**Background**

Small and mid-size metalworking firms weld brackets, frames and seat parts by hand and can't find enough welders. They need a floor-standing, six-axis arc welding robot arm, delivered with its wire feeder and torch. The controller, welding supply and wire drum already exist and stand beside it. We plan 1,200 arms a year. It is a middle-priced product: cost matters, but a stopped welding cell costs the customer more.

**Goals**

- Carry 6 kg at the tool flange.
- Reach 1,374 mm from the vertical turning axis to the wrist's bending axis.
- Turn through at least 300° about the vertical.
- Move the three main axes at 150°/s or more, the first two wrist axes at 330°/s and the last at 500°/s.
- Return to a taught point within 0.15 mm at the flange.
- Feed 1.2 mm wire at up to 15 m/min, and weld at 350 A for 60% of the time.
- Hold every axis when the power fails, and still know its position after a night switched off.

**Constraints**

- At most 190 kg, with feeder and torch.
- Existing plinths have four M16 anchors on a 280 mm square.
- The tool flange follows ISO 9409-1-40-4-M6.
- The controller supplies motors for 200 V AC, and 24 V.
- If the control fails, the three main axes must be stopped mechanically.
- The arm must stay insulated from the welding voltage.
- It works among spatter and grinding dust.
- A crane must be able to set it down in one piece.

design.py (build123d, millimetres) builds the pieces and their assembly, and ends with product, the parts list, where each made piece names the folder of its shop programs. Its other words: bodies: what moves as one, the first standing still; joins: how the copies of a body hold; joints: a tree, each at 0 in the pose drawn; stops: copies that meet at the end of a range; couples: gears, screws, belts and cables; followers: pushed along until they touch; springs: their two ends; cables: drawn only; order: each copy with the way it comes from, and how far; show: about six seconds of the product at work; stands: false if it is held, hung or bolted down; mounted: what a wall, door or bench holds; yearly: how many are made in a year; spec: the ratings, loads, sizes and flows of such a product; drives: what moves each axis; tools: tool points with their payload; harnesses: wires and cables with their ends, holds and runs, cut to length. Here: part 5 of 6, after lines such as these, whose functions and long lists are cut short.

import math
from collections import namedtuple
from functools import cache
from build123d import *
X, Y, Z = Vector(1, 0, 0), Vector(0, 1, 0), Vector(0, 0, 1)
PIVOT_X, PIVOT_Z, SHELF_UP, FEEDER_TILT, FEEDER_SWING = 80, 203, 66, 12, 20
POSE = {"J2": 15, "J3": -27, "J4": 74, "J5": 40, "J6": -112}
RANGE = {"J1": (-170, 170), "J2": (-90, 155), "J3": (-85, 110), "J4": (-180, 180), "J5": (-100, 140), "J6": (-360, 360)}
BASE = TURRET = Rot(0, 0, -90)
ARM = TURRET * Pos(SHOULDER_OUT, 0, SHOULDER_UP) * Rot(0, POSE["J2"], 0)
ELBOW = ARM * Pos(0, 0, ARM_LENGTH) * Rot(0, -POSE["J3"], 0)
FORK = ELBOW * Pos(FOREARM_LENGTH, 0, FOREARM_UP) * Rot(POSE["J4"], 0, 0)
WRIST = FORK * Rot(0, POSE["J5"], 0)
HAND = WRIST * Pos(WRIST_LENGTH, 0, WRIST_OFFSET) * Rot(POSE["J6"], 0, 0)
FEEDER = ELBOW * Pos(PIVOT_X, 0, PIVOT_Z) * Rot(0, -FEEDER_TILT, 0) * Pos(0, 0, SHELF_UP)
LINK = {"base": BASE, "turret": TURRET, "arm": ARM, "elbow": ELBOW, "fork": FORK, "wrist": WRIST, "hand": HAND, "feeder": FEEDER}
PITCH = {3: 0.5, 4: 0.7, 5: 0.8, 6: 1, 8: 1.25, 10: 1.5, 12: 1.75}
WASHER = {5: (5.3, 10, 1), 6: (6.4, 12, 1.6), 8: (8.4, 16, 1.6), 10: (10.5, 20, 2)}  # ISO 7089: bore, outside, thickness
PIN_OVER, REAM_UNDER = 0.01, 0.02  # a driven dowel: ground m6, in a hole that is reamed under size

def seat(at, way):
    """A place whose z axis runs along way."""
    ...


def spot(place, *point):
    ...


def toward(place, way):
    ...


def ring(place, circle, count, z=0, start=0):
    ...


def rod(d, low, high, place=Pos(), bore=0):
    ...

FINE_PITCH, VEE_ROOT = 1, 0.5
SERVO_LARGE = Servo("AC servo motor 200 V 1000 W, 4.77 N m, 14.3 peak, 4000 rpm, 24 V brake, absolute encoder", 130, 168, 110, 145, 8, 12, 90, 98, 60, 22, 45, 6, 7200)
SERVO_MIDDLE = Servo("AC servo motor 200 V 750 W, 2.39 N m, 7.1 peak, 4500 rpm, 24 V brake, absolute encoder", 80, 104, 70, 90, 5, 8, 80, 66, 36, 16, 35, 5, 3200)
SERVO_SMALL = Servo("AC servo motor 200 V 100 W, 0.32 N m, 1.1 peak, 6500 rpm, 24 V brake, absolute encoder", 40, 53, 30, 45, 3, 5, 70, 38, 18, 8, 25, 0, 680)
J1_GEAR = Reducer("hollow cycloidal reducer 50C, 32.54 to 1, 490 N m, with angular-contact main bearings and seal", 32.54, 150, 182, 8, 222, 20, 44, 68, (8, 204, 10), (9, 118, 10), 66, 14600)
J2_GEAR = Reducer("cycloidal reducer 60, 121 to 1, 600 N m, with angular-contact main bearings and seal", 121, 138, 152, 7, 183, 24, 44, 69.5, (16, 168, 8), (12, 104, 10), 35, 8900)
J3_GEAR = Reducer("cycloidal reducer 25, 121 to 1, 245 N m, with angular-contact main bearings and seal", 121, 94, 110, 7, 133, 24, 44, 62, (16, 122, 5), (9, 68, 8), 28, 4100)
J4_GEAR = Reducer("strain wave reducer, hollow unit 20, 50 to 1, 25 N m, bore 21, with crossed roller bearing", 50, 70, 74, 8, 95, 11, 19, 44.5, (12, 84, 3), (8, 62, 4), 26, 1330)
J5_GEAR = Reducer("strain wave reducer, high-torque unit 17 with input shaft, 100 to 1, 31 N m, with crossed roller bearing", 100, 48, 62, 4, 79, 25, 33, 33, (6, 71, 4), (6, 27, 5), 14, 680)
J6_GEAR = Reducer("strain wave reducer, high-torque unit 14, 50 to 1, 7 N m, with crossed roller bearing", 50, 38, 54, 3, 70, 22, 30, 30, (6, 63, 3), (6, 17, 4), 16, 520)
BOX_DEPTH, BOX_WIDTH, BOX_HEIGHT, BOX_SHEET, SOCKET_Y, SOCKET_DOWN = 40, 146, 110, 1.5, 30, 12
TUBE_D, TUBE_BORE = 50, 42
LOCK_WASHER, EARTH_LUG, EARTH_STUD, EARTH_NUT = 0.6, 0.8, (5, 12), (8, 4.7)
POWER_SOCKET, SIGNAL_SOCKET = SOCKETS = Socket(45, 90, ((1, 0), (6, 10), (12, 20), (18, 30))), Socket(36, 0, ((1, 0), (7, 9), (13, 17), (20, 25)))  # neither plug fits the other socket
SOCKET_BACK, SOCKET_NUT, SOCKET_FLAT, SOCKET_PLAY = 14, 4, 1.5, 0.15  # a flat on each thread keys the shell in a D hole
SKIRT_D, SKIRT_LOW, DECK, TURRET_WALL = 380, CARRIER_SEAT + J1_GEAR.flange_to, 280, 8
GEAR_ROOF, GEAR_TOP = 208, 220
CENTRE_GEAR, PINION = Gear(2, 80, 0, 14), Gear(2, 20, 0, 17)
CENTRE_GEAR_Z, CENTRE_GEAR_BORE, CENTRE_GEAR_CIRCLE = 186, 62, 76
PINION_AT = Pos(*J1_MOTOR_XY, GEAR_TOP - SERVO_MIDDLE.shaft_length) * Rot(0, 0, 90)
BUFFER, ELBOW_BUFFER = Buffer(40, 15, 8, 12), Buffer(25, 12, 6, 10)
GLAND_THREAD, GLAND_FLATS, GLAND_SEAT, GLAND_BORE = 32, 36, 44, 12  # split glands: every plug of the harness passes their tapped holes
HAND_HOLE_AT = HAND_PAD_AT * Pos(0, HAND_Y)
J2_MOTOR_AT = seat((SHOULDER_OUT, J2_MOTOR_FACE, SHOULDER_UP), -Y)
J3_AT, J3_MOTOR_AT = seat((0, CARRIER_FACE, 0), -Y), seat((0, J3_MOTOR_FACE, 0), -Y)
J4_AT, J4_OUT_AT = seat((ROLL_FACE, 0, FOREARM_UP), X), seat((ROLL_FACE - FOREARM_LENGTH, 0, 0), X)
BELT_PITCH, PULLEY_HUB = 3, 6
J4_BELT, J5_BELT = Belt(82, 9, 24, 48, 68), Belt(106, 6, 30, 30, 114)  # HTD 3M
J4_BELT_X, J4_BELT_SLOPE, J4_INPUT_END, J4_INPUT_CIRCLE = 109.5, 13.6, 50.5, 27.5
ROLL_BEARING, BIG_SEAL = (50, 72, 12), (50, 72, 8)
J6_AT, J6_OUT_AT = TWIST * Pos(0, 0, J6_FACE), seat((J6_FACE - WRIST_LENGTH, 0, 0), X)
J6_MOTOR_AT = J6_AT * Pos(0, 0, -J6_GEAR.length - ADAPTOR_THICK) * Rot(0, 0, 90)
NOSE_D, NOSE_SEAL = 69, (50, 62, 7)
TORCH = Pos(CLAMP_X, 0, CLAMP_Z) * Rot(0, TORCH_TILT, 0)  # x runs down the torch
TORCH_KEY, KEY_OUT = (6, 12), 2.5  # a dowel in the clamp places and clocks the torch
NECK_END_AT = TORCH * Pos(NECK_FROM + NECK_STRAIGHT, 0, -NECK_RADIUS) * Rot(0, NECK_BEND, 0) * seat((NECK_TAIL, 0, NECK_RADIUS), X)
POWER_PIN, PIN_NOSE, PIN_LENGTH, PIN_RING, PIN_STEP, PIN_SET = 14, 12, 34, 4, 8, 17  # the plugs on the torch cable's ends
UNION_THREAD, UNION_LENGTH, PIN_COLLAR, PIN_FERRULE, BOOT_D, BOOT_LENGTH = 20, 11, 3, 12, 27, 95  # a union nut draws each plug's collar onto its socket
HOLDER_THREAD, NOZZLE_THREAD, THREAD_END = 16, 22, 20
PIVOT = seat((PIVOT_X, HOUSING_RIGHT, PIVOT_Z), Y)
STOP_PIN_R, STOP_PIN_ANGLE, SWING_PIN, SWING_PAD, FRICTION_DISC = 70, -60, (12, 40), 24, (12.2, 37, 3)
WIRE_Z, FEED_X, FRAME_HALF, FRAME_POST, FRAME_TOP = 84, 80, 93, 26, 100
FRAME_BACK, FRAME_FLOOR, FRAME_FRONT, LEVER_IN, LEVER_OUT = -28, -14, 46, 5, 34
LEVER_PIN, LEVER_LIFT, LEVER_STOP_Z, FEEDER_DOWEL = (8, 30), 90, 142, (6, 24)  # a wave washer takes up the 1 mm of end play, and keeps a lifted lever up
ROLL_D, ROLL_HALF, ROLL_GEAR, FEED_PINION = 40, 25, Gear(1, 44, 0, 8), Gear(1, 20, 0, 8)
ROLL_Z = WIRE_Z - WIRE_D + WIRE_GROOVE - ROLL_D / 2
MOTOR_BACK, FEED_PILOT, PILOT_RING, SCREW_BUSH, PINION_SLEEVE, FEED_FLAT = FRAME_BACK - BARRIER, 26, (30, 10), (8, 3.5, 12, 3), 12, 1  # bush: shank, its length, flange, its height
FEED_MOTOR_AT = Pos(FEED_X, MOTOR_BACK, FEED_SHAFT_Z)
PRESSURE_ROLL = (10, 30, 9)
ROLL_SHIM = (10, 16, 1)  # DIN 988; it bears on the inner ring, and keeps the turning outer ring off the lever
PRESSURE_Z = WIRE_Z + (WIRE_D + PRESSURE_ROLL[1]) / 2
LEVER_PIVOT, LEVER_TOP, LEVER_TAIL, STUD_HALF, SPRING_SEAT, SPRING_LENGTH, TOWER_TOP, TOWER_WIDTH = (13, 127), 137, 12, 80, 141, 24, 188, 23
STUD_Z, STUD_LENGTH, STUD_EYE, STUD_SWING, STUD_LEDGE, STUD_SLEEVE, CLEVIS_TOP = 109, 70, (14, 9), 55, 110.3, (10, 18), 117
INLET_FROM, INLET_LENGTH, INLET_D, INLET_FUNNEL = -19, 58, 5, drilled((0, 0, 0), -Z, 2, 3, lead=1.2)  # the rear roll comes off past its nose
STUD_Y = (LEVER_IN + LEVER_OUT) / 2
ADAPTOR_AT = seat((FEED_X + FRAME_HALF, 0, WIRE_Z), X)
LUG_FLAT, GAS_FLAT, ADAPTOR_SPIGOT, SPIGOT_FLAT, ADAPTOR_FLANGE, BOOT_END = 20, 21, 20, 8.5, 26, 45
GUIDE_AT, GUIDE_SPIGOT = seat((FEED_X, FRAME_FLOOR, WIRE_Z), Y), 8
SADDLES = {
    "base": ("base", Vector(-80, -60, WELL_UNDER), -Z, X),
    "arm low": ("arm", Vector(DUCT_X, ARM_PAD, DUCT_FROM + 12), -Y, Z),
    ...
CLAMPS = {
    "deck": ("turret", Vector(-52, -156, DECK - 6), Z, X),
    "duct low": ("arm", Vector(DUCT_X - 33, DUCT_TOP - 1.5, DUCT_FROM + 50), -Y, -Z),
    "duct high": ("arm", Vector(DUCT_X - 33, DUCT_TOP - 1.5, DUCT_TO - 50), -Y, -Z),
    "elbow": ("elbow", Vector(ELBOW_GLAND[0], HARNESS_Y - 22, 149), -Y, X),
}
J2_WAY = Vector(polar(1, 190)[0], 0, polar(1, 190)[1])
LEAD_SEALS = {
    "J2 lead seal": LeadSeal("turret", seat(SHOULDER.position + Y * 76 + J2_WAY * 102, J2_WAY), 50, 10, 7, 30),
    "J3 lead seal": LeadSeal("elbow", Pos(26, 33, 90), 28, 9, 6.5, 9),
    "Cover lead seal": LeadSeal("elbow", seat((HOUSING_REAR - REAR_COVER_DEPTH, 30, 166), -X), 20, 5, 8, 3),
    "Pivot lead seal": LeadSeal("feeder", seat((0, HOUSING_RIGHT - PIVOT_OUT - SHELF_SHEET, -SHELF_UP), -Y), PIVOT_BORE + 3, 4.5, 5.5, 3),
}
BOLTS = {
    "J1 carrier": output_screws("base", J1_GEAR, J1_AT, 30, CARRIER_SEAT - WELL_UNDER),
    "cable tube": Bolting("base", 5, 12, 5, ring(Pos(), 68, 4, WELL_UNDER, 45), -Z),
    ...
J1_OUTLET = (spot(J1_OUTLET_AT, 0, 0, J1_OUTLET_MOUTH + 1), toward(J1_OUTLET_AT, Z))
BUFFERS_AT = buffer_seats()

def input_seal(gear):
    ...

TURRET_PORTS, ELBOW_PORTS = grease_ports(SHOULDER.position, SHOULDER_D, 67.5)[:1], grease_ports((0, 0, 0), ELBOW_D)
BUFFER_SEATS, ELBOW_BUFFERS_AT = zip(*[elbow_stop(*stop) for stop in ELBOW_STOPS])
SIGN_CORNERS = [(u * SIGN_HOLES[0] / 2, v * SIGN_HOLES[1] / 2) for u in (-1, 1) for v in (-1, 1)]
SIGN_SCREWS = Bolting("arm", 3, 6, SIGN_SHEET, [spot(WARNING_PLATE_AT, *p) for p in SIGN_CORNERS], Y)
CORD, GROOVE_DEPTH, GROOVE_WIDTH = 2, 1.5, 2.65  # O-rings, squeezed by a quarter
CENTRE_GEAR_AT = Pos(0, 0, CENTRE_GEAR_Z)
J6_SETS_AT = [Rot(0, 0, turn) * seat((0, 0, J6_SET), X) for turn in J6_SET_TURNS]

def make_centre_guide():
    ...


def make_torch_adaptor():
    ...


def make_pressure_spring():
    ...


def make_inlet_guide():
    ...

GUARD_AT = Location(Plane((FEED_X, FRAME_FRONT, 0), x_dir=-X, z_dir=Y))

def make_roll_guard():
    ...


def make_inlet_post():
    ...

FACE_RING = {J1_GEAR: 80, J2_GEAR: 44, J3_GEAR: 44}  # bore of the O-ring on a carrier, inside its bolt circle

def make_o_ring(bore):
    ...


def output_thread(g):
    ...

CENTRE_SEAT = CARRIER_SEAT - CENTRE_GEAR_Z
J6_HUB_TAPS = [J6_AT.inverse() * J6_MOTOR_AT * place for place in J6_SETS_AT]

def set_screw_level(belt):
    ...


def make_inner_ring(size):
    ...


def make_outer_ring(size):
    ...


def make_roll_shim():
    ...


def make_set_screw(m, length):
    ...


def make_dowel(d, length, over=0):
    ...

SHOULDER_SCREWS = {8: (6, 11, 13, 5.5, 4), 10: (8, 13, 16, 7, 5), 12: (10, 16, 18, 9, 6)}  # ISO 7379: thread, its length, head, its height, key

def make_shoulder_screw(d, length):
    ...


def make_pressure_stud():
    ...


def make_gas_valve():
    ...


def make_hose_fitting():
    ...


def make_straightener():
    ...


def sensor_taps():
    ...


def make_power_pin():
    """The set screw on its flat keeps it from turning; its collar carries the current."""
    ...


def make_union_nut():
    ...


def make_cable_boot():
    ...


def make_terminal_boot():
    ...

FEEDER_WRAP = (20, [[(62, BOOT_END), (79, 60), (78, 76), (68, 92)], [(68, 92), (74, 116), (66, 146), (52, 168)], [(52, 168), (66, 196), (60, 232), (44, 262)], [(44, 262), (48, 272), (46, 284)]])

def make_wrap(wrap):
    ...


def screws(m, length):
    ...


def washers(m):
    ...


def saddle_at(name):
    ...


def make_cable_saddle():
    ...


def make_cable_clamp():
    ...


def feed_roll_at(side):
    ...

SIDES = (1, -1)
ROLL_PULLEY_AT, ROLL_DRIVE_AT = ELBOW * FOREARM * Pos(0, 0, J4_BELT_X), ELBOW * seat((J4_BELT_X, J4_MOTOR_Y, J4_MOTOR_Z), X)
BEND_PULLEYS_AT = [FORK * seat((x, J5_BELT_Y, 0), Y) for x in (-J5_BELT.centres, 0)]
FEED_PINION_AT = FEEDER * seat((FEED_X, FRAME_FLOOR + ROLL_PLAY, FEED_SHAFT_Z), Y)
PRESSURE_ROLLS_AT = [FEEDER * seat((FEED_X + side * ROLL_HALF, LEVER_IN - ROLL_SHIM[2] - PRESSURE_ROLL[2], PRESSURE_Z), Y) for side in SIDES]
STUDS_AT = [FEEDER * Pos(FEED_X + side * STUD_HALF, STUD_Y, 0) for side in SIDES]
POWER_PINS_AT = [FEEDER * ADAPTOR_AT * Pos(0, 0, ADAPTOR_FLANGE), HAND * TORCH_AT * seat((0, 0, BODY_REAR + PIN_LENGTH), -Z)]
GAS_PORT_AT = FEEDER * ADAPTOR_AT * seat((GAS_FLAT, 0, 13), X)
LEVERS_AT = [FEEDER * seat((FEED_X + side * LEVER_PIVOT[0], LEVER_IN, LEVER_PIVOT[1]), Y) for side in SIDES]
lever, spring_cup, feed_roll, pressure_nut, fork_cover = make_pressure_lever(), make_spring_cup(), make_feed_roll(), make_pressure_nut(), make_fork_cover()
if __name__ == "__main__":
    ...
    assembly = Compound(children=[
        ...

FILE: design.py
        *[place * rod(15, LEVER_OUT - LEVER_IN, LEVER_PIN[1], bore=8.4) for place in LEVERS_AT],  # Wave washer
        FEEDER * seat((FEED_X, LEVER_IN - FEEDER_DOWEL[1] / 2, LEVER_STOP_Z), Y) * make_dowel(*FEEDER_DOWEL, PIN_OVER),  # Lever stop pin-1
        *[place * make_outer_ring(PRESSURE_ROLL) for place in PRESSURE_ROLLS_AT],  # Pressure roll
        *[place * make_inner_ring(PRESSURE_ROLL) for place in PRESSURE_ROLLS_AT],  # Pressure roll inner
        *[place * Pos(0, 0, PRESSURE_ROLL[2]) * make_roll_shim() for place in PRESSURE_ROLLS_AT],  # Roll shim
        *[FEEDER * seat((FEED_X + side * ROLL_HALF, LEVER_IN, PRESSURE_Z), -Y) * make_shoulder_screw(10, 10) for side in SIDES],  # Pressure axle
        *[place * Pos(0, 0, STUD_Z) * make_pressure_stud() for place in STUDS_AT],  # Pressure stud
        *[place * seat((0, LEVER_OUT - STUD_Y - 0.5, STUD_Z), -Y) * make_dowel(*FEEDER_DOWEL, PIN_OVER) for place in STUDS_AT],  # Stud pin
        *[place * Pos(0, 0, STUD_Z + STUD_EYE[0] / 2) * rod(STUD_SLEEVE[0], 0, STUD_SLEEVE[1], bore=6.2) for place in STUDS_AT],  # Stud sleeve
        *[place * spring_cup for place in STUDS_AT],  # Spring cup
        *[place * Pos(0, 0, SPRING_SEAT) * make_pressure_spring() for place in STUDS_AT],  # Pressure spring
        *[place * Pos(0, 0, SPRING_SEAT + SPRING_LENGTH) * pressure_nut for place in STUDS_AT],  # Pressure nut
        FEEDER * GUARD_AT * make_roll_guard(),  # Roll guard-1
        FEEDER * make_inlet_post(),  # Inlet post-1
        FEEDER * make_straightener(),  # Wire straightener-1
        FEEDER * make_gas_valve(),  # Gas valve-1
        FEEDER * ADAPTOR_AT * make_torch_adaptor(),  # Torch adaptor-1
        FEEDER * GUIDE_AT * make_centre_guide(),  # Centre guide-1
        FEEDER * seat((INLET_FROM, 0, WIRE_Z), X) * make_inlet_guide(),  # Inlet guide-1
        *[place * make_power_pin() for place in POWER_PINS_AT],  # Power pin
        *[place * make_union_nut() for place in POWER_PINS_AT],  # Union nut
        *[place * make_cable_boot() for place in POWER_PINS_AT],  # Cable boot
        *[place * Pos(0, 0, PIN_RING) * make_o_ring(PIN_NOSE - 2 * GROOVE_DEPTH) for place in POWER_PINS_AT],  # Gas O-ring
        *[FEEDER * ADAPTOR_AT * seat((on + 8, 0, z), X) * make_set_screw(5, 8) for on, z in ((SPIGOT_FLAT, -FRAME_POST / 2), (POWER_PIN / 2 - 1, ADAPTOR_FLANGE + PIN_SET))],  # Adaptor set screw
        POWER_PINS_AT[1] * seat((POWER_PIN / 2 - 1 + 5, 0, PIN_SET), X) * make_set_screw(4, 5),  # Torch set screw-1
        GAS_PORT_AT * make_hose_fitting(),  # Hose fitting-1
        FEEDER * ADAPTOR_AT * make_terminal_boot(),  # Terminal boot-1
        FEEDER * ADAPTOR_AT * make_wrap(FEEDER_WRAP),  # Feeder spatter sleeve-1
        *[saddle_at(name) * make_cable_saddle() for name in SADDLES],  # Cable saddle
        *[saddle_at(name) * make_cable_clamp() for name in CLAMPS],  # Cable clamp
        *washers(5),  # Washer M5
        *washers(6),  # Washer M6
        *washers(8),  # Washer M8
        *washers(10),  # Washer M10
        *screws(3, 6),  # Screw M3x6
        *screws(3, 10),  # Screw M3x10
        *screws(3, 16),  # Screw M3x16
        *screws(3, 25),  # Screw M3x25
        *screws(4, 8),  # Screw M4x8
        *screws(4, 10),  # Screw M4x10
        *screws(4, 12),  # Screw M4x12
        *screws(4, 16),  # Screw M4x16
        *screws(4, 20),  # Screw M4x20
        *screws(5, 10),  # Screw M5x10
        *screws(5, 12),  # Screw M5x12
        *screws(5, 16),  # Screw M5x16
        *screws(5, 20),  # Screw M5x20
        *screws(5, 30),  # Screw M5x30
        *screws(5, 35),  # Screw M5x35
        *screws(6, 12),  # Screw M6x12
        *screws(6, 16),  # Screw M6x16
        *screws(6, 20),  # Screw M6x20
        *screws(6, 25),  # Screw M6x25
        *screws(6, 30),  # Screw M6x30
        *screws(6, 45),  # Screw M6x45
        *screws(8, 10),  # Screw M8x10
        *screws(8, 20),  # Screw M8x20
        *screws(8, 30),  # Screw M8x30
        *screws(8, 35),  # Screw M8x35
        *screws(10, 30),  # Screw M10x30
        *screws(10, 35),  # Screw M10x35
        *screws(10, 40),  # Screw M10x40
    ])


# ---------------------------------------------------------------- parts list
def made(material, finish, *names):
    return {name: {"folder": name.lower().replace(" ", "_"), "material": material, "finish": finish} for name in names}


def bought(name, material, finish, grams, threads=(), **more):
    return {"bought": name, "material": material, "finish": finish, "grams": grams, **({"threads": list(threads)} if threads else {}), **more}


def thread(d, start, end, male=False, pitch=0):
    return {"male": male, "d": d, "pitch": pitch or PITCH[d], "from": list(start), "to": list(end)}


def axial_thread(d, start, end, male=False, pitch=0):
    return [thread(d, Z * start, Z * end, male, pitch)]


def thread_ring(m, circle, count, start, end):
    return [thread(m, p + Z * start, p + Z * end) for p in ring(Pos(), circle, count)]


def servo_pieces(s, watts, body, cap):
    return {f"Stator {watts} W": bought(s.name, "steel", body, 0.52 * s.grams), f"Brake {watts} W": bought(s.name, "steel", body, 0.2 * s.grams), f"Encoder {watts} W": bought(s.name, "aluminium", cap, 0.06 * s.grams),
            f"Rotor {watts} W": bought(s.name, "steel", "bright steel", 0.22 * s.grams, axial_thread(6, s.shaft_length, s.shaft_length - 14) if s.key else ())}


def reducer_pieces(g, names, input_grams, input_threads=(), output_share=0.48):
    count, circle, m = g.out
    return {names[0]: bought(g.name, "alloy steel", "grey steel", (1 - output_share) * g.grams - input_grams), names[1]: bought(g.name, "alloy steel", "bright steel", output_share * g.grams, thread_ring(m, circle, count, 0, -output_thread(g))),
            names[2]: bought(g.name, "alloy steel", "bright steel", input_grams, input_threads)}


def seal_piece(size, grams):
    return bought("oil seal {} x {} x {}, NBR lip with garter spring".format(*size), "rubber NBR", "black rubber", grams)


def shoulder_piece(d, length, grams):
    m, long = SHOULDER_SCREWS[d][:2]
    return bought(f"shoulder screw {d} x {length}, M{m}, ISO 7379, 12.9", "alloy steel", "bright steel", grams, axial_thread(m, 0, -long, True))


def pulley_piece(belt):
    level = set_screw_level(belt)
    return bought(f"flanged pulley 3M, {belt.small} teeth, for a {belt.width} mm belt, hub 20 with set screw, bore 8", "aluminium 6061", "aluminium", 22, [thread(3, (4, 0, level), (10, 0, level))])


def belt_piece(belt):
    return bought(f"timing belt round-tooth 3 mm, {belt.width} wide, endless, {belt.teeth * BELT_PITCH} long, {belt.teeth} teeth", "rubber", "black rubber", 5, flexible=True)


WHITE, DARK, CLOTH = "#e4e7e4 paint", "#484c55 paint", "#a8927f fabric"
UNITS = {"J1": ("J1 reducer case", "J1 carrier", "J1 input sleeve"), "J2": ("J2 reducer case", "J2 carrier", "J2 input gear"), "J3": ("J3 reducer case", "J3 carrier", "J3 input gear"),
         **{j: (f"{j} reducer case", f"{j} output", f"{j} wave generator") for j in ("J4", "J5", "J6")}}
FEED_MOTOR = "printed-armature DC gear motor 24 V 65 W with encoder, 1.8 N m, 320 rpm"
CABLE_END = "crimped 14 mm power pin of a 350 A coaxial torch cable, with M20x1 union nut and moulded bend relief"
PIECES = {
    # The first large castings, in iron and aluminium, are radiographed at their heavy places
    **made("ductile iron", DARK, "Base", "Turret"),
    **made("aluminium A356", WHITE, "Upper arm", "Arm cover", "Elbow housing", "Rear cover", "Forearm tube", "Wrist fork", "Fork cover", "Wrist body"),
    **made("aluminium A356", "aluminium", "Torch bracket", "Feeder frame"),
    **made("ABS V0", "#484c55 plastic", "Turret hood"),
    **made("aluminium 6061-T6", WHITE, "Wrist nose"),
    **made("aluminium 6061-T6", "aluminium", "Twist adaptor", "Torch clamp", "Clamp cap", "Pressure lever", "Spring cup", "Pivot spacer"),
    **made("steel C45", "blackened steel", "Cable tube", "Roll shaft", "Bend journal", "Tool flange", "Centring ring", "Pivot shaft"),
    **made("alloy steel 42CrMo4", "blackened steel", "Turn stop pin", "Lifting post"),
    **made("case-hardening steel 16MnCr5", "bright steel", "Centre gear", "Turn pinion", "Feed roll", "Feed pinion"),
    **made("steel DC01", DARK, "Connector box", "Box side", "Hand hole cover"),
    **made("foam", "black rubber", "Box gasket"),
    **made("steel DC01", WHITE, "Warning plate"),
    **made("mild steel S235", "zinc steel", "Tie bracket", "Lead bracket", "Roll motor plate", "Bend motor plate", "Pivot retainer", "Roll guard"),
    **made("structural steel S355", WHITE, "Feeder bracket"),
    **made("acetal (POM)", "white plastic", "Guard tube"),
    **made("phenolic laminate", "#8a6a55 plastic", "Insulating plate", "Inlet post", "Torch sleeve", "Neck bush", "Pinion sleeve", "Pilot insulator"),
    **made("PC V0", "black plastic", "Insulating sheet", "Motor insulator"),
    **made("brass C360", "brass", "Torch adaptor", "Centre guide", "Inlet guide", "Torch body", "Tip holder"),
    **made("brass C360", "chrome", "Pressure nut"),
    **made("copper", "copper", "Gas nozzle", "Torch neck"),
    **made("stainless steel 304", "blackened steel", "Neck jacket"),
    **made("spring steel", "blackened steel", "Pressure spring", "Friction spring"),
    **made("FR4", "green", "Battery board"),
    **servo_pieces(SERVO_LARGE, 1000, "#232c3c paint", "black plastic"),
    **servo_pieces(SERVO_MIDDLE, 750, "#d5dbe0 paint", "#b4c0d0 plastic"),
    **servo_pieces(SERVO_SMALL, 100, "aluminium", "black plastic"),
    **reducer_pieces(J1_GEAR, UNITS["J1"], 660, thread_ring(5, CENTRE_GEAR_CIRCLE, 6, CENTRE_SEAT, CENTRE_SEAT + 8)),
    **reducer_pieces(J2_GEAR, UNITS["J2"], 420),
    **reducer_pieces(J3_GEAR, UNITS["J3"], 250),
    **reducer_pieces(J4_GEAR, UNITS["J4"], 90, thread_ring(3, J4_INPUT_CIRCLE, 6, -J4_INPUT_END, 4.5 - J4_INPUT_END), output_share=0.62),
    **reducer_pieces(J5_GEAR, UNITS["J5"], 30),
    **reducer_pieces(J6_GEAR, UNITS["J6"], 30, [thread(3, spot(place, 0, 0, SERVO_SMALL.shaft / 2), spot(place, 0, 0, J6_GEAR.hub / 2)) for place in J6_HUB_TAPS]),
    "Roll pulley": bought("timing pulley HTD 3M, 48 teeth, 9 mm belt, flange mounted, bore 21", "aluminium 6061", "aluminium", 32),
    "Roll motor pulley": pulley_piece(J4_BELT),
    "Bend pulley": pulley_piece(J5_BELT),
    "Roll belt": belt_piece(J4_BELT),
    "Bend belt": belt_piece(J5_BELT),
    **{f"Roll bearing {ring_name}": bought("ball bearing 6910 2RS, 50 x 72 x 12", "bearing steel", "bright steel", grams) for ring_name, grams in (("outer", 90), ("inner", 42))},
    **{f"Bend bearing {ring_name}": bought("ball bearing 6812 2RS, 60 x 78 x 10", "bearing steel", "bright steel", grams) for ring_name, grams in (("outer", 70), ("inner", 35))},
    **{name: {"bought": "BEARING 6805"} for name in ("Pivot bearing outer", "Pivot bearing inner")},
    **{name: {"bought": "BEARING 6200"} for name in ("Pressure roll", "Pressure roll inner")},
    **{name + " O-ring": {"bought": f"ORING {bore:g}x{CORD}"} for name, bore in (
        *[(j + " case", g.body_d - 2 * GROOVE_DEPTH) for j, g in (("J1", J1_GEAR), ("J2", J2_GEAR), ("J3", J3_GEAR))],
        ("J1 carrier", FACE_RING[J1_GEAR]), ("Hub", FACE_RING[J2_GEAR]), ("Tube", TUBE_D - 2 * GROOVE_DEPTH), ("Gas", PIN_NOSE - 2 * GROOVE_DEPTH))},
    "Large seal": seal_piece(BIG_SEAL, 26),
    "J2 input seal": seal_piece(input_seal(J2_GEAR), 14),
    "J3 input seal": seal_piece(input_seal(J3_GEAR), 8),
    "Nose seal": seal_piece(NOSE_SEAL, 14),
    "End cap": bought("sealing end cap 47 x 6, rubber-covered steel", "rubber NBR", "black rubber", 16),
    "Roof plug": bought("sealing end cap 22 x 7, rubber-covered steel", "rubber NBR", "black rubber", 5),
    "Belt plug": bought("sealing end cap 37 x 7, rubber-covered steel", "rubber NBR", "black rubber", 11),
    "Box standoff": bought("male-female hexagon standoff M5 x 40 + 8, 8 across flats, brass", "brass", "brass", 17, axial_thread(5, 0, -8, True) + axial_thread(5, BOX_DEPTH, BOX_DEPTH - 11)),
    "Earth lock washer": bought("toothed lock washer DIN 6797 A 5.3, zinc-plated", "spring steel", "zinc steel", 0.3),
    "Board standoff": {"bought": "STANDOFF M3x8"},
    "Earth stud": {"bought": "STUD M{}x{}".format(*EARTH_STUD)},
    "Earth nut": {"bought": f"ISO4032 M{EARTH_STUD[0]}"},
    "Panel socket": bought("circular jam-nut socket, rear mounted in a D hole, sealed, shell 28, 37 solder contacts, 500 V 13 A, keyed", "aluminium", "aluminium", 75, axial_thread(POWER_SOCKET.thread, -7, 0, True, 1.5)),
    "Signal socket": bought("circular jam-nut socket, rear mounted in a D hole, sealed, shell 22, 41 solder contacts, 7.5 A, keyed", "aluminium", "aluminium", 50, axial_thread(SIGNAL_SOCKET.thread, -7, 0, True, 1.5)),
    **{name: bought(f"panel nut M{s.thread} x 1.5", "brass", "nickel", grams, axial_thread(s.thread, -SOCKET_NUT, 0, pitch=1.5)) for name, s, grams in (("Socket nut", POWER_SOCKET, 18), ("Signal socket nut", SIGNAL_SOCKET, 14))},
    "Stop pad": bought("urethane buffer ring 36 x 15 for a 20 mm pin, 90 Shore A", "rubber", "black rubber", 13),
    "Swing stop pad": bought("urethane buffer ring 24 x 4.5 for a 12 mm pin, 90 Shore A", "rubber", "black rubber", 2),
    **{name: bought("urethane buffer {} x {} on a steel plate with an M{} x {} stud, 90 Shore A".format(*b), "rubber", "black rubber", grams, axial_thread(b.m, 0, -b.stud, True))
       for name, b, grams in (("Shoulder buffer", BUFFER, 42), ("Elbow buffer", ELBOW_BUFFER, 14))},
    "Buffer shim": bought("shim washer 6.4 x 25, from a set of 0.2 to 2 thick", "steel", "zinc steel", 3.6),
    "Friction disc": bought("friction disc 37 x 12.2 x 3, moulded brake lining, friction 0.35", "bakelite", "#5b4a3a plastic", 6),
    "Thrust washer": bought("large washer ISO 7093, 13 x 37 x 3", "steel", "zinc steel", 22),
    "Wave washer": bought("wave washer DIN 137 A 8, 0.5 thick, 1.7 high when free", "spring steel", "blackened steel", 0.5),
    "Eye bolt": bought("eye bolt DIN580 M12, 340 kg, steel C15E, zinc-plated", "steel", "zinc steel", 180, axial_thread(12, 0, -20.5, True)),
    "Cable gland": bought("split cable gland M32 x 1.5 for leads with plugs, hinged halves, slit grommet for 12 to 13 mm", "PA6", "black plastic", 26, axial_thread(GLAND_THREAD, 0, -8, True, 1.5)),
    **{name: bought(f"slit sealing grommet for a {s.hole} mm hole and leads of {s.bore} mm", "rubber NBR", "black rubber", s.grams) for name, s in LEAD_SEALS.items()},
    "Insulating bush": bought("insulating shoulder bush for M5, shank {} x {}, flange {} x {}, glass-filled PPS".format(*SCREW_BUSH), "PPS-GF40", "black plastic", 0.6),
    "Terminal boot": bought("insulating boot for a 28 mm welding terminal", "silicone", "#b5505a plastic", 22),
    "Grease plug": bought("taper screw plug DIN906 M10x1", "steel", "blackened steel", 4, axial_thread(10, 0, -8, True, 1)),
    "Cable saddle": bought("screw-down cable tie saddle 18 x 12, M4", "PA6", "black plastic", 1),
    "Cable clamp": bought("rubber-lined steel cable clamp DIN 3016, 20 x 15, M6", "steel", "zinc steel", 16),
    "Circlip": bought("shaft circlip DIN 471 25 x 1.2", "spring steel", "blackened steel", 2, flexible=True),
    **{name: bought("hardened dowel pin ISO 8734, {} m6 x {}".format(*size), "bearing steel 100Cr6", "bright steel", grams) for name, size, grams in (("Stud pin", FEEDER_DOWEL, 5), ("Lever stop pin", FEEDER_DOWEL, 5), ("Torch key", TORCH_KEY, 2.6))},
    "Swing stop pin": shoulder_piece(*SWING_PIN, 61),
    "Flange pin": {"bought": "ISO2338 6x12"},
    "Plate screw": {"bought": f"ISO7380 M{SIGN_SCREWS.m}x{SIGN_SCREWS.length}"},
    "Hub set screw": {"bought": "ISO4026 M3x4"},
    **{name: {"bought": "ISO4026 M3x6"} for name in ("Set screw M3", "Guard tube set screw")},
    "Torch set screw": {"bought": "ISO4026 M4x5"},
    "Pinion set screw": bought("insulating set screw M4 x 6, glass-filled PPS", "PPS-GF40", "#8a6a55 plastic", 0.1, axial_thread(4, 0, -6, True)),
    **{name: {"bought": "ISO4026 M5x8"} for name in ("Set screw M5", "Adaptor set screw")},
    "Pressure stud": bought("swing bolt DIN 444 A M6 x 70", "steel", "zinc steel", 22, axial_thread(6, STUD_LENGTH, STUD_LENGTH - 18, True)),
    "Stud sleeve": bought("round spacer 6.2 x 10 x 18, steel", "steel", "zinc steel", 6.8),
    "Roll axle": shoulder_piece(10, 20, 27),
    "Pressure axle": shoulder_piece(10, 10, 21),
    "Roll shim": bought("shim ring {} x {} x {}, steel, DIN 988".format(*ROLL_SHIM), "steel", "bright steel", 1),
    "Lever pin": shoulder_piece(*LEVER_PIN, 19),
    "Roll bush": bought("sintered bronze bush 10 x 14 x 16", "sintered bronze", "bronze", 8),
    "Feed motor": bought(FEED_MOTOR, "aluminium", "#6d625b paint", 1500, [thread(5, Vector(p) - FEED_MOTOR_AT.position, Vector(p) - FEED_MOTOR_AT.position - Y * 14) for p in BOLTS["feed motor"].points]),
    "Feed motor shaft": bought(FEED_MOTOR, "steel", "bright steel", 40),
    "Gas valve": bought("gas solenoid valve 2/2, 24 V DC 5 W, push-in ports 8 mm, with terminal box", "brass", "#c9c6ba paint", 260),
    "Hose fitting": bought("push-in fitting M5, 8 mm hose", "brass", "nickel", 6, axial_thread(5, 0, -5, True)),
    "Wire straightener": bought("three-roll wire straightener, 0.8 to 1.6 mm, with conduit coupling", "steel", "zinc steel", 480),
    "Shock sensor": bought("torch collision sensor, spring-seated, with break contact", "aluminium", "black rubber", 380, [thread(6, c.at, c.at - c.way * c.depth) for c in sensor_taps()]),
    "Contact tip": bought("contact tip M6 x 44 for 1.2 mm wire, CuCrZr", "copper", "copper", 15, axial_thread(6, 0, -8, True)),
    "Nozzle bush": bought("nozzle insulator for 350 A torches, glass-mica (500 C) between brass thread sleeves M16x1 and M22x1, 22 across flats", "ceramic", "#d9d2c0 plastic", 32,
                          axial_thread(NOZZLE_THREAD, THREAD_END, 6, True, FINE_PITCH) + axial_thread(HOLDER_THREAD, THREAD_END, 5, pitch=FINE_PITCH)),
    "Power pin": bought(CABLE_END, "brass", "brass", 46),
    "Union nut": bought(CABLE_END, "brass", "brass", 24, axial_thread(UNION_THREAD, PIN_LENGTH - UNION_LENGTH + 3, PIN_LENGTH + PIN_COLLAR, pitch=FINE_PITCH)),
    "Cable boot": bought(CABLE_END, "rubber", "black rubber", 24),
    "Torch spatter sleeve": bought("spatter sleeve, glass cloth, 200 long, with ties", "fabric", CLOTH, 70),
    "Neck lining": bought("rolled mica tube 12.1 x 13.9, 700 C, 132 long", "ceramic", "#d9d2c0 plastic", 9),
    "Neck sleeve": bought("fire sleeve, silicone on glass braid, bore 12, wall 3, 260 C, 83 long", "silicone", "black rubber", 14, flexible=True),
    "Feeder spatter sleeve": bought("spatter sleeve, glass cloth, 250 long, with ties", "fabric", CLOTH, 90),
    **{f"Washer M{m}": {"bought": f"ISO7089 M{m}"} for m in WASHER},
    **{f"Screw M{b.m}x{b.length}": {"bought": f"ISO4762 M{b.m}x{b.length}"} for b in BOLTS.values()},
}


# ---------------------------------------------------------------- bodies and joints
def numbered(sizes):
    names, count = {}, {}
    for key, size in sizes.items():
        b = BOLTS[key]
        names[key] = [f"{size}-{count.get(size, 0) + k + 1}" for k in range(len(b.points))]
        count[size] = count.get(size, 0) + len(b.points)
    return names


SCREWS = numbered({key: f"Screw M{b.m}x{b.length}" for key, b in BOLTS.items()})
WASHERS = numbered({key: f"Washer M{b.m}" for key, b in BOLTS.items() if b.washer})
ON_ROTORS = ("centre gear", "J2 input", "J3 input", "J4 pulley")
PLATE_SCREWS = [f"Plate screw-{k + 1}" for k in range(len(SIGN_CORNERS))]
MOTOR_BUSHES, VALVE_BUSHES = [[f"Insulating bush-{k}" for k in numbers] for numbers in ((1, 2, 3), (4, 5))]
MOTORS = {"J1": "750 W-1", "J2": "1000 W-1", "J3": "750 W-2", "J4": "100 W-1", "J5": "100 W-2", "J6": "100 W-3"}


def first(*names):
    return [name + "-1" for name in names]


def both(*names):
    return [f"{name}-{k}" for name in names for k in (1, 2)]


def motor(joint, parts=("Stator", "Brake", "Encoder")):
    return [f"{part} {MOTORS[joint]}" for part in parts]


def rotor(joint):
    return "Rotor " + MOTORS[joint]


def saddle(name):
    return f"Cable clamp-{list(CLAMPS).index(name) + 1}" if name in CLAMPS else f"Cable saddle-{list(SADDLES).index(name) + 1}"


def fixings(link):
    seals = first(*[name for name, s in LEAD_SEALS.items() if s.link == link])
    return [n for key, b in BOLTS.items() if b.link == link and key not in ON_ROTORS for n in SCREWS[key] + WASHERS.get(key, [])] + [saddle(name) for name, s in (SADDLES | CLAMPS).items() if s[0] == link] + seals


BODIES = {
    "base": first("Base"),
    "turret": [*first("Turret", "Turret hood", "Hand hole cover", "Tie bracket", "Eye bolt", "Turn stop pin", "Large seal", "Cable gland", "Grease plug", "J1 reducer case", "J2 reducer case", "J2 input seal", "J1 case O-ring", "J2 case O-ring"),
               "Grease plug-4", "Lifting post-1", "Eye bolt-2", *both("Shoulder buffer"), *motor("J1"), *motor("J2"), *fixings("turret")],
    "arm": [*first("Upper arm", "Arm cover", "Warning plate", "Buffer shim", "J2 carrier", "J3 carrier"), *PLATE_SCREWS, *both("Hub O-ring", "Elbow buffer"), "Grease plug-5", "Grease plug-6", *fixings("arm")],
    "elbow": [*first("Elbow housing", "Rear cover", "Roof plug", "Forearm tube", "J3 reducer case", "J3 case O-ring", "J3 input seal", "J4 reducer case", "Roll motor plate", "Roll belt", "Roll bearing outer", "Pivot retainer", "Swing stop pin"),
              *first("Belt plug", "Swing stop pad", "Thrust washer", "Friction spring"), "Large seal-2", "Cable gland-2", "Grease plug-2", "Grease plug-3", *both("Pivot bearing outer", "Friction disc"), *motor("J3"), *motor("J4"), *fixings("elbow")],
    "fork": [*first("Wrist fork", "Roll shaft", "Guard tube", "Guard tube set screw", "J4 output", "Roll bearing inner", "End cap", "Bend motor plate", "Bend belt", "J5 reducer case", "Bend bearing outer"), *both("Fork cover"), *motor("J5"), *fixings("fork")],
    "wrist": [*first("Wrist body", "J5 output", "Bend journal", "Lead bracket", "Bend bearing inner", "Wrist nose", "Twist adaptor", "J6 reducer case", "Nose seal"), *motor("J6"), *fixings("wrist")],
    "hand": [*first("Tool flange", "J6 output", "Flange pin", "Torch bracket", "Shock sensor", "Torch clamp", "Clamp cap", "Torch sleeve", "Torch body", "Torch neck", "Tip holder", "Nozzle bush", "Gas nozzle", "Contact tip", "Torch spatter sleeve", "Torch set screw"),
             *first("Centring ring", "Torch key", "Neck lining", "Neck jacket", "Neck sleeve", "Neck bush"), "Power pin-2", "Union nut-2", "Cable boot-2", "Gas O-ring-2", *fixings("hand")],
    "feeder": [*first("Feeder bracket", "Pivot shaft", "Pivot spacer", "Circlip", "Insulating plate", "Feeder frame", "Feed motor", "Roll guard", "Inlet post", "Wire straightener", "Gas valve", "Torch adaptor", "Hose fitting", "Feeder spatter sleeve"),
               *first("Insulating sheet", "Motor insulator", "Pilot insulator", "Terminal boot", "Centre guide", "Inlet guide", "Lever stop pin", "Power pin", "Union nut", "Cable boot", "Gas O-ring"), *MOTOR_BUSHES, *VALVE_BUSHES,
               *both("Adaptor set screw", "Pivot bearing inner", "Roll axle", "Lever pin", "Wave washer", "Stud pin"), *fixings("feeder")],
    **{f"{body} {k}": [f"{name}-{k}" for name in names] for k in (1, 2) for body, names in (
        ("lever", ("Pressure lever", "Roll shim", "Pressure roll inner", "Pressure axle")), ("stud", ("Pressure stud", "Stud sleeve", "Pressure spring", "Pressure nut")), ("cup", ("Spring cup",)))},
    "J1 input": [*first("J1 input sleeve", "Centre gear"), *SCREWS["centre gear"]],
    "J1 rotor": [rotor("J1"), *first("Turn pinion", "Set screw M5")],
    "J2 rotor": [rotor("J2"), "J2 input gear-1", *SCREWS["J2 input"]],
    "J3 rotor": [rotor("J3"), "J3 input gear-1", *SCREWS["J3 input"]],
    "J4 input": [*first("J4 wave generator", "Roll pulley"), *SCREWS["J4 pulley"]],
    "J4 rotor": [rotor("J4"), *first("Roll motor pulley", "Set screw M3")],
    "J5 input": ["J5 wave generator-1", "Bend pulley-2", "Set screw M3-3"],
    "J5 rotor": [rotor("J5"), "Bend pulley-1", "Set screw M3-2"],
    "J6 rotor": [rotor("J6"), "J6 wave generator-1", *both("Hub set screw")],
    "feed": first("Feed motor shaft", "Feed pinion", "Pinion sleeve", "Pinion set screw"),
    **{f"feed roll {k}": [f"Feed roll-{k}", f"Roll bush-{k}"] for k in (1, 2)},
    **{f"pressure roll {k}": [f"Pressure roll-{k}"] for k in (1, 2)},
}


def hinge(name, on, moves, place, way=Z, **more):
    travel = {"range": [end - POSE.get(name, 0) for end in RANGE[name]]} if name in RANGE else {}
    return {"name": name, "type": "hinge", "on": on, "moves": moves, "at": list(place.position), "axis": list(toward(place, way)), **travel, **more}


JOINTS = [
    hinge("J1", "base", "turret", TURRET * Pos(0, 0, SKIRT_LOW)),
    hinge("J2", "turret", "arm", ARM, Y),
    hinge("J3", "arm", "elbow", ELBOW, -Y),
    hinge("J4", "elbow", "fork", ELBOW * J4_AT),
    hinge("J5", "fork", "wrist", WRIST, Y),
    hinge("J6", "wrist", "hand", WRIST * J6_AT),
    hinge("feeder swing", "elbow", "feeder", ELBOW * PIVOT, -Z, range=[0, FEEDER_SWING], holds_by=["Friction disc-2", "Feeder bracket-1"]),  # it stays where a hand or the stiff torch cable tips it
    *[joint for k, (side, stud_at, lever_at) in enumerate(zip(SIDES, STUDS_AT, LEVERS_AT), 1) for joint in (
        hinge(f"stud {k}", "feeder", f"stud {k}", stud_at * Pos(0, 0, STUD_Z), Y * side, range=[0, STUD_SWING], holds_by=[f"Spring cup-{k}", f"Pressure lever-{k}"]),
        hinge(f"cup {k}", f"stud {k}", f"cup {k}", stud_at * Pos(0, 0, LEVER_TOP), type="slide", range=[STUD_Z + STUD_EYE[0] / 2 + STUD_SLEEVE[1] - LEVER_TOP, 2]),
        hinge(f"lever {k}", "feeder", f"lever {k}", lever_at, Z * -side, range=[0, LEVER_LIFT], after={f"stud {k}": STUD_SWING}, holds_by=[f"Wave washer-{k}", f"Pressure lever-{k}"]))],
    *[hinge(name, on, name, place) for name, on, place in (
        ("J1 input", "turret", TURRET * CENTRE_GEAR_AT), ("J1 rotor", "turret", TURRET * PINION_AT), ("J2 rotor", "turret", TURRET * J2_MOTOR_AT), ("J3 rotor", "elbow", ELBOW * J3_MOTOR_AT),
        ("J4 input", "elbow", ROLL_PULLEY_AT), ("J4 rotor", "elbow", ROLL_DRIVE_AT), ("J5 input", "fork", BEND_PULLEYS_AT[1]), ("J5 rotor", "fork", BEND_PULLEYS_AT[0]), ("J6 rotor", "wrist", WRIST * J6_MOTOR_AT),
        ("feed", "feeder", FEED_PINION_AT), ("feed roll 1", "feeder", feed_roll_at(1)), ("feed roll 2", "feeder", feed_roll_at(-1)),
        ("pressure roll 1", "lever 1", PRESSURE_ROLLS_AT[0]), ("pressure roll 2", "lever 2", PRESSURE_ROLLS_AT[1]))],
]

COUPLES = [
    *[{"follows": follower, "drive": j, "ratio": ratio, "between": first(UNITS[j][2], UNITS[j][1]), "unit": True} for j, follower, ratio in (
        ("J1", "J1 input", J1_GEAR.ratio), ("J2", "J2 rotor", -J2_GEAR.ratio), ("J3", "J3 rotor", -J3_GEAR.ratio), ("J4", "J4 input", -J4_GEAR.ratio), ("J5", "J5 input", -J5_GEAR.ratio), ("J6", "J6 rotor", -J6_GEAR.ratio))],
    {"follows": "J1 rotor", "drive": "J1 input", "ratio": -CENTRE_GEAR.teeth / PINION.teeth, "between": first("Turn pinion", "Centre gear")},
    {"follows": "J4 rotor", "drive": "J4 input", "between": first("Roll motor pulley", "Roll pulley"), "belt": "Roll belt-1"},
    {"follows": "J5 rotor", "drive": "J5 input", "between": both("Bend pulley"), "belt": "Bend belt-1"},
    *[{"follows": f"feed roll {k}", "drive": "feed", "ratio": -FEED_PINION.teeth / ROLL_GEAR.teeth, "between": [f"Feed roll-{k}", "Feed pinion-1"]} for k in (1, 2)],
    *[{"follows": f"pressure roll {k}", "drive": f"feed roll {k}", "ratio": -(WIRE_Z - ROLL_Z) / (PRESSURE_Z - WIRE_Z), "between": [f"Pressure roll-{k}", f"Feed roll-{k}"], "friction": True} for k in (1, 2)],  # through the wire that lies between them
]
# Motor torque x ratio x efficiency (cycloidal 0.85, strain wave with its belt 0.72), or the reducer's own rating where that is lower
DRIVES = [{"joint": j, "by": [motor(j)[0], rotor(j)], "rated": rated, "peak": peak, "speed": speed, "brake": True} for j, rated, peak, speed in (
    ("J1", 265, 790, 170), ("J2", 490, 1470, 190), ("J3", 240, 610, 190), ("J4", 23, 56, 370), ("J5", 23, 70, 375), ("J6", 7, 23, 600))]
# Wrist load: 6 kg at the flange, and less further out, so that its moment on J4 and J5 stays under 12 N m; holder and torch weigh 2.5 kg
DRIVES.append({"joint": "feed", "by": first("Feed motor", "Feed motor shaft"), "rated": 1.8, "peak": 4, "speed": 1920, "brake": False})
# Every screw and set screw goes in with medium threadlocker, the plugs, the covers and the J1 motor's flange with sealant; tip holder, bush and tip are tightened dry with a spanner, the nozzle by hand.
JOINS = [  # the inner rings of the wrist's bearings (k5), the flange pin (m6), bushes and seals are drawn without their interference
    *[[*pair, "press"] for pair in (
        first("Large seal", "Turret"), ("Large seal-2", "Forearm tube-1"), first("J2 input seal", "Turret"), first("J3 input seal", "Elbow housing"), first("Nose seal", "Wrist nose"),
        first("End cap", "Wrist fork"), first("Roof plug", "Elbow housing"), first("Turn stop pin", "Turret"), ("Turn stop pin-2", "Base-1"), ("Stop pad-1", "Turn stop pin-2"),
        first("Swing stop pad", "Swing stop pin"), first("Belt plug", "Elbow housing"), first("Flange pin", "Tool flange"),
        first("Centring ring", "Torch bracket"), first("Torch key", "Torch clamp"), first("Neck bush", "Torch sleeve"), first("Lever stop pin", "Feeder frame"),
        first("Guard tube", "Roll shaft"), first("Roll bearing inner", "Roll shaft"), first("Bend bearing inner", "Bend journal"),
        first("Torch body", "Torch sleeve"), first("Centre guide", "Feeder frame"), first("Pilot insulator", "Feeder frame"), first("Pinion sleeve", "Feed pinion"), first("Terminal boot", "Torch adaptor"), first("Earth stud", "Connector box"),
        *[first(*pair) for pair in zip(LEAD_SEALS, ("Turret", "Elbow housing", "Rear cover", "Feeder bracket"))],
        *[pair for k in (1, 2) for pair in ((f"Board standoff-{k}", "Connector box-1"), (f"Roll bush-{k}", f"Feed roll-{k}"), (f"Stud pin-{k}", "Feeder frame-1"), (f"Pivot bearing outer-{k}", "Elbow housing-1"))])],
    [*first("Torch neck", "Torch body"), "solder"],  # silver brazed with a flame, not soft soldered
    [*first("Inlet guide", "Feeder frame"), "glue"],  # retaining compound
    [*first("Neck jacket", "Neck bush"), "glue"],  # epoxy for 200 C
    [*first("Neck lining", "Neck jacket"), "glue"],  # silicate cement
    [*first("Box gasket", "Base"), "glue"],  # self-adhesive
    *[[side, "Connector box-1", "weld"] for side in both("Box side")],
    [*first("Torch spatter sleeve", "Torch body"), "tie"], [*first("Feeder spatter sleeve", "Torch adaptor"), "tie"],
    *[[*first(half, "Torch sleeve"), "clamp"] for half in ("Torch clamp", "Clamp cap")],
]


# ---------------------------------------------------------------- order of assembly
def put(copies, place=None, way=Z, travel=60):
    copies = [copies] if isinstance(copies, str) else list(copies)
    copies = [c if c[0] == "@" or c.rpartition("-")[2].isdigit() else c + "-1" for c in copies]
    return {"put": copies, **({"from": list(toward(place, way)), "travel": travel} if place else {})}


def screw_in(*keys, reach=5):
    return [put(kind[key], LINK[BOLTS[key].link], BOLTS[key].way, BOLTS[key].length + reach) for key in keys for kind in (WASHERS, SCREWS) if key in kind]


def group(name, *steps):
    return {"group": name, "steps": list(steps)}


def whole_motor(joint):
    return [*motor(joint), rotor(joint)]


def fit_saddle(name):
    link, _, up, _ = (SADDLES | CLAMPS)[name]
    return [put(saddle(name), LINK[link], up), *screw_in(("clamp " if name in CLAMPS else "saddle ") + name)]


# The roll belt goes in hanging on the reducer's pulley, and is led onto the motor's through the belt window.
ORDER = [  # the two endless belts are not wound but laid over their pulleys, and tensioned in the motor plates' slots
    group("J1 reducer", put(UNITS["J1"]), put("Centre gear", BASE), *screw_in("centre gear"), put("J1 case O-ring", BASE), put("J1 carrier O-ring", BASE, -Z)),
    *[group(j + " reducer", put(UNITS[j]), put(j + " case O-ring", BASE, Y), put(f"Hub O-ring-{k}", BASE, -Y)) for k, j in enumerate(("J2", "J3"), 1)],
    group("cable tube", put("Cable tube"), put("Tube O-ring", BASE, Z, 140)),
    group("J1 drive", put(whole_motor("J1")), put("Turn pinion", BASE, -Z), put("Set screw M5", TURRET * PINION_AT, Y)),
    group("box", put("Connector box"), put(both("Box side"), BASE, X), put([*both("Board standoff"), "Earth stud"], BASE, -X), put("Earth lock washer-3", BASE, X), put("Earth nut", BASE, X),
          put(["Panel socket", "Signal socket"], BASE, X), put(["Socket nut", "Signal socket nut"], BASE, -X), put("Battery board", BASE, X), *screw_in("board")),
    group("foot", put("Base"), put("Turn stop pin-2", BASE), put("Stop pad", BASE), put("Grease plug-7", BASE, J1_OUTLET[1])),
    group("pedestal", put("Turret"), put("Large seal", BASE, -Z, 90), put("Turn stop pin", BASE, -Z), put("@J1 reducer", BASE, -Z, 90), *screw_in("J1 case"),  # built upside down
          put("@foot", BASE, -Z, 90), *screw_in("J1 carrier"), put("@cable tube", BASE, -Z, 240), *screw_in("cable tube"), *fit_saddle("base")),
    put("@pedestal"),
    put([f"Box standoff-{k}" for k in (1, 2, 3, 4)], BASE, -X), put(both("Earth lock washer"), BASE, -X), put("Box gasket", BASE, -X),
    {"put": ["Tie bracket-1"], "turn": {"at": list(spot(BASE, -11, 0, GEAR_TOP + 35)), "axis": list(toward(BASE, Y)), "angle": 85}, "path": [list(toward(BASE, w)) for w in (Y * 12, X * -99, Z * 100)]}, *screw_in("turret tie"),
    put("@J1 drive", BASE, Z, 140), *screw_in("J1 motor", reach=140), {"put": ["Grease plug-4"], "path": [list(toward(BASE, w)) for w in (Z * 30, X * 20, Z * 110)]}, put("Eye bolt", BASE),
    put("Lifting post", BASE), put("Eye bolt-2", BASE), *[put(f"Shoulder buffer-{k}", TURRET * place) for k, place in enumerate(BUFFERS_AT, 1)],
    put("J2 input seal", BASE, -Y, 100), put("@J2 reducer", BASE, -Y, 100), *screw_in("J2 case"), put(whole_motor("J2"), BASE, Y, 160), *screw_in("J2 motor", "J2 input"), put("Grease plug", BASE, TURRET_PORTS[0][1]),
    put("Upper arm", ARM, -Y), *screw_in("J2 carrier"), put("Warning plate", ARM, Y), put(PLATE_SCREWS, ARM, Y),
    put("Buffer shim", ARM * ELBOW_BUFFERS_AT[1]), *[put(f"Elbow buffer-{k}", ARM * place) for k, place in enumerate(ELBOW_BUFFERS_AT, 1)],
    *fit_saddle("arm low"), *fit_saddle("arm middle"), *fit_saddle("arm high"),
    group("roll shaft", put("Roll shaft"), put("Guard tube", ELBOW, -X), put("Guard tube set screw", FORK * J4_OUT_AT, X)),
    group("J4 reducer", put(UNITS["J4"]), put("Roll pulley", ELBOW, -X), *screw_in("J4 pulley")),
    group("J4 drive", put("Roll motor plate"), put(whole_motor("J4"), ELBOW, -X), *screw_in("J4 motor"), put("Roll motor pulley", ELBOW, X), put("Set screw M3-1", ELBOW, Z)),
    group("pivot", put("Pivot shaft"), put("Pivot retainer", ELBOW, Y), put(first("Pivot bearing inner", "Pivot bearing outer"), ELBOW, Y), put("Pivot spacer", ELBOW, Y),
          put(["Pivot bearing inner-2", "Pivot bearing outer-2"], ELBOW, Y), put("Circlip", ELBOW, Y)),
    group("elbow", put("Elbow housing"), put("J3 input seal", ELBOW, -Y, 170), put("@J3 reducer", ELBOW, -Y, 190), *screw_in("J3 case"), put(whole_motor("J3"), ELBOW, Y, 120), *screw_in("J3 motor", "J3 input", reach=140),
          *[put(f"Grease plug-{k + 2}", ELBOW, way) for k, (_, way) in enumerate(ELBOW_PORTS)],
          put("@J4 reducer", ELBOW, X), *screw_in("J4 case"), put("@roll shaft", ELBOW, X, 90), *screw_in("J4 output", reach=270),
          put("Forearm tube", ELBOW, X, 300), *screw_in("tube"),
          put(["Roll bearing outer", "Roll bearing inner"], ELBOW, X), put("Large seal-2", ELBOW, X),
          put("@J4 drive", ELBOW, -X, 210), {"put": ["Roll belt-1"], "in_place": "wound"}, *screw_in("roll plate"), put("Belt plug", ELBOW, X),
          put("@pivot", ELBOW, -Y, 90), *screw_in("retainer"), put("Roof plug", ELBOW, Y)),
    put("@elbow", ELBOW, Y, 10), *screw_in("J3 carrier"), put(["Grease plug-5", "Grease plug-6"], ARM, -Y),
    put("Wrist fork", FORK, X), *screw_in("fork"), put("End cap", FORK, X, 160), put("Wrist body", WRIST, X, 130),
    group("journal", put("Bend journal"), put(["Bend bearing outer", "Bend bearing inner"], FORK, Y)),
    put(UNITS["J5"], FORK, Y), *screw_in("J5 case", "J5 output"), put("@journal", FORK, -Y), *screw_in("journal"),
    group("J5 drive", put("Bend motor plate"), put(whole_motor("J5"), FORK, -Y), *screw_in("J5 motor"), put("Bend pulley-1", FORK, Y), put("Set screw M3-2", FORK, X)),
    put("@J5 drive", FORK, Y, 120), put("Bend pulley-2", FORK, Y), put("Set screw M3-3", FORK, X), {"put": ["Bend belt-1"], "in_place": "wound"}, *screw_in("bend plate"), *fit_saddle("fork"),
    group("J6 drive", put("Twist adaptor"), put(whole_motor("J6"), WRIST, -X), *screw_in("J6 motor"), put(UNITS["J6"], WRIST, X), *[put(f"Hub set screw-{k}", WRIST * J6_MOTOR_AT * place) for k, place in enumerate(J6_SETS_AT, 1)]),
    group("flange", put("Tool flange"), put("Flange pin", WRIST, X)),  # pressed on the bench, so that the force stays out of the reducer's bearing
    group("nose", put("Wrist nose"), put("@J6 drive", WRIST, -X), *screw_in("J6 case"), put("@flange", WRIST, X), *screw_in("J6 output"), put("Nose seal", WRIST, X)),
    group("front roll", put("Feed roll-1"), put("Roll bush-1", FEEDER, Y)),
    group("rear roll", put("Feed roll-2"), put("Roll bush-2", FEEDER, Y)),
    *[group(f"lever {k}", put(f"Pressure lever-{k}"), put(f"Roll shim-{k}", FEEDER, -Y), put([f"Pressure roll-{k}", f"Pressure roll inner-{k}"], FEEDER, -Y), put(f"Pressure axle-{k}", FEEDER, -Y)) for k in (1, 2)],
    group("feed pinion", put("Feed pinion"), put("Pinion sleeve", FEEDER, -Y)),  # pressed in with epoxy; the set screw pins the two as well
    group("feed drive", put(["Feed motor", "Feed motor shaft"]), put("@feed pinion", FEEDER, Y), put("Pinion set screw", FEEDER, X)),
    group("feeder", put("Feeder frame"), put("Centre guide", FEEDER, Y, 80), put("Inlet guide", FEEDER, -X, 70), put("Lever stop pin", FEEDER, Y), put("Torch adaptor", FEEDER, X), put("Adaptor set screw-1", FEEDER), put("Hose fitting", FEEDER),
          put("Pilot insulator", FEEDER, -Y), put("Motor insulator", FEEDER, -Y), put(MOTOR_BUSHES, FEEDER, Y, 80), put("@feed drive", FEEDER, -Y), *screw_in("feed motor"),
          put("@front roll", FEEDER, Y, 80), put("@rear roll", FEEDER, Y, 80), put(both("Roll axle"), FEEDER, Y, 90), put("@lever 1", FEEDER, Y, 80), put("@lever 2", FEEDER, Y, 80), put(both("Wave washer"), FEEDER, Y), put(both("Lever pin"), FEEDER, Y),
          *[{"put": [f"Pressure stud-{k}"], "path": [list(toward(FEEDER, w)) for w in (Z * 9.5, X * (40 * side))]} for k, side in enumerate(SIDES, 1)],
          put(both("Stud pin"), FEEDER, Y), put(both("Stud sleeve"), FEEDER, Z, 80), put(both("Spring cup"), FEEDER),
          put(both("Pressure spring"), FEEDER), put(both("Pressure nut"), FEEDER), put("Roll guard", FEEDER, Y), *screw_in("guard"),
          put("Gas valve", FEEDER, -Y), put(VALVE_BUSHES, FEEDER, -Y), *screw_in("valve", "current lug"), put("Insulating plate", FEEDER, -Z), *screw_in("frame"), put("Inlet post", FEEDER), *screw_in("post"), put("Wire straightener", FEEDER), *screw_in("straightener")),
    group("swing stop", put("Swing stop pin"), put("Friction spring", ELBOW, Y), put("Thrust washer", ELBOW, Y), put("Friction disc-2", ELBOW, Y), put("Swing stop pad", ELBOW, Y)),
    put("Friction disc", ELBOW, -Y), put("Feeder bracket", FEEDER, -Y, 12), *screw_in("pivot"), put("@swing stop", ELBOW, -Y), *fit_saddle("feeder"), *fit_saddle("leg"), *screw_in("lip"),
    put("Insulating sheet", FEEDER), put("@feeder", FEEDER), *screw_in("insulator"),
    # The harness comes finished and tested, and goes in through the open port, plugs first; glands and seals are then shut round it.
    put("Cable gland", BASE), put("Cable gland-2", ELBOW, -Z, 12), put("Pivot lead seal", FEEDER, -Y),
    {"put": ["J2 lead seal-1"], "path": [list(toward(TURRET, w)) for w in (J2_WAY * 14, Z * 6 - Y * 25, toward(HAND_HOLE_AT, Z) * 120)]},
    {"put": ["J3 lead seal-1"], "path": [list(toward(ELBOW, w)) for w in (Z * 30, X * -80)]},
    put("Hand hole cover", TURRET * HAND_HOLE_AT), *screw_in("hand cover", "earth"), put("@box", BASE, -X), *screw_in("box"),
    group("lead bracket", put("Lead bracket")),  # tied to the J6 leads where they hang out of the journal
    put("@nose", WRIST, X, 110), *screw_in("nose"), put("@lead bracket", WRIST, -Y, 70), *screw_in("lead bracket"), *fit_saddle("deck"), *fit_saddle("elbow"), *fit_saddle("shelf"),
    put("Turret hood", BASE, Z, 120), *screw_in("hood"), put("Arm cover", ARM, -Y), *screw_in("duct"), *fit_saddle("duct low"), *fit_saddle("duct high"), put("Rear cover", ELBOW, -X), *screw_in("rear cover"),
    put("Cover lead seal", ELBOW, -X), *fit_saddle("ear"), *fit_saddle("edge"), *fit_saddle("front"),
    put("Fork cover-1", FORK, Y), *screw_in("left cover"), put("Fork cover-2", FORK, -Y), *screw_in("right cover"),
    # Lining and jacket go on from the neck's straight end before the body is brazed; the short, wide bush and the soft sleeve follow over the bend once it is cold.
    group("torch", put("Torch neck"), *[put(name, HAND * TORCH, -X, 160) for name in ("Neck lining", "Neck jacket")], put("Torch body", HAND * TORCH, -X),
          {"put": ["Neck bush-1"], "along": "Neck jacket-1"}, {"put": ["Neck sleeve-1"], "along": "Torch neck-1"},
          put("Tip holder", HAND * NECK_END_AT), put("Contact tip", HAND * NECK_END_AT), put("Nozzle bush", HAND * NECK_END_AT, Z, 100), put("Gas nozzle", HAND * NECK_END_AT, Z, 100),
          put("Torch sleeve", HAND * TORCH, -X, 170)),
    group("holder", put("Torch bracket"), put("Centring ring", HAND, -X), put("Shock sensor", HAND * TORCH, X), *screw_in("sensor top"), put("Torch clamp", HAND * TORCH, X), *screw_in("sensor foot"), put("Torch key", HAND * TORCH)),
    put("@holder", HAND, X), *screw_in("holder"), put("@torch", HAND * TORCH), put("Clamp cap", HAND * TORCH), *screw_in("clamp"),
    *[group(f"cable end {k}", put([f"{name}-{k}" for name in ("Power pin", "Union nut", "Cable boot")]), put(f"Gas O-ring-{k}", place, -Z)) for k, place in enumerate(POWER_PINS_AT, 1)],
    put("@cable end 1", POWER_PINS_AT[0]), put("Adaptor set screw-2", FEEDER), put("@cable end 2", POWER_PINS_AT[1]), put("Torch set screw", POWER_PINS_AT[1], X),
    put("Torch spatter sleeve", HAND * TORCH, -X), put("Terminal boot", FEEDER, X, 160), put("Feeder spatter sleeve", FEEDER, X),
]
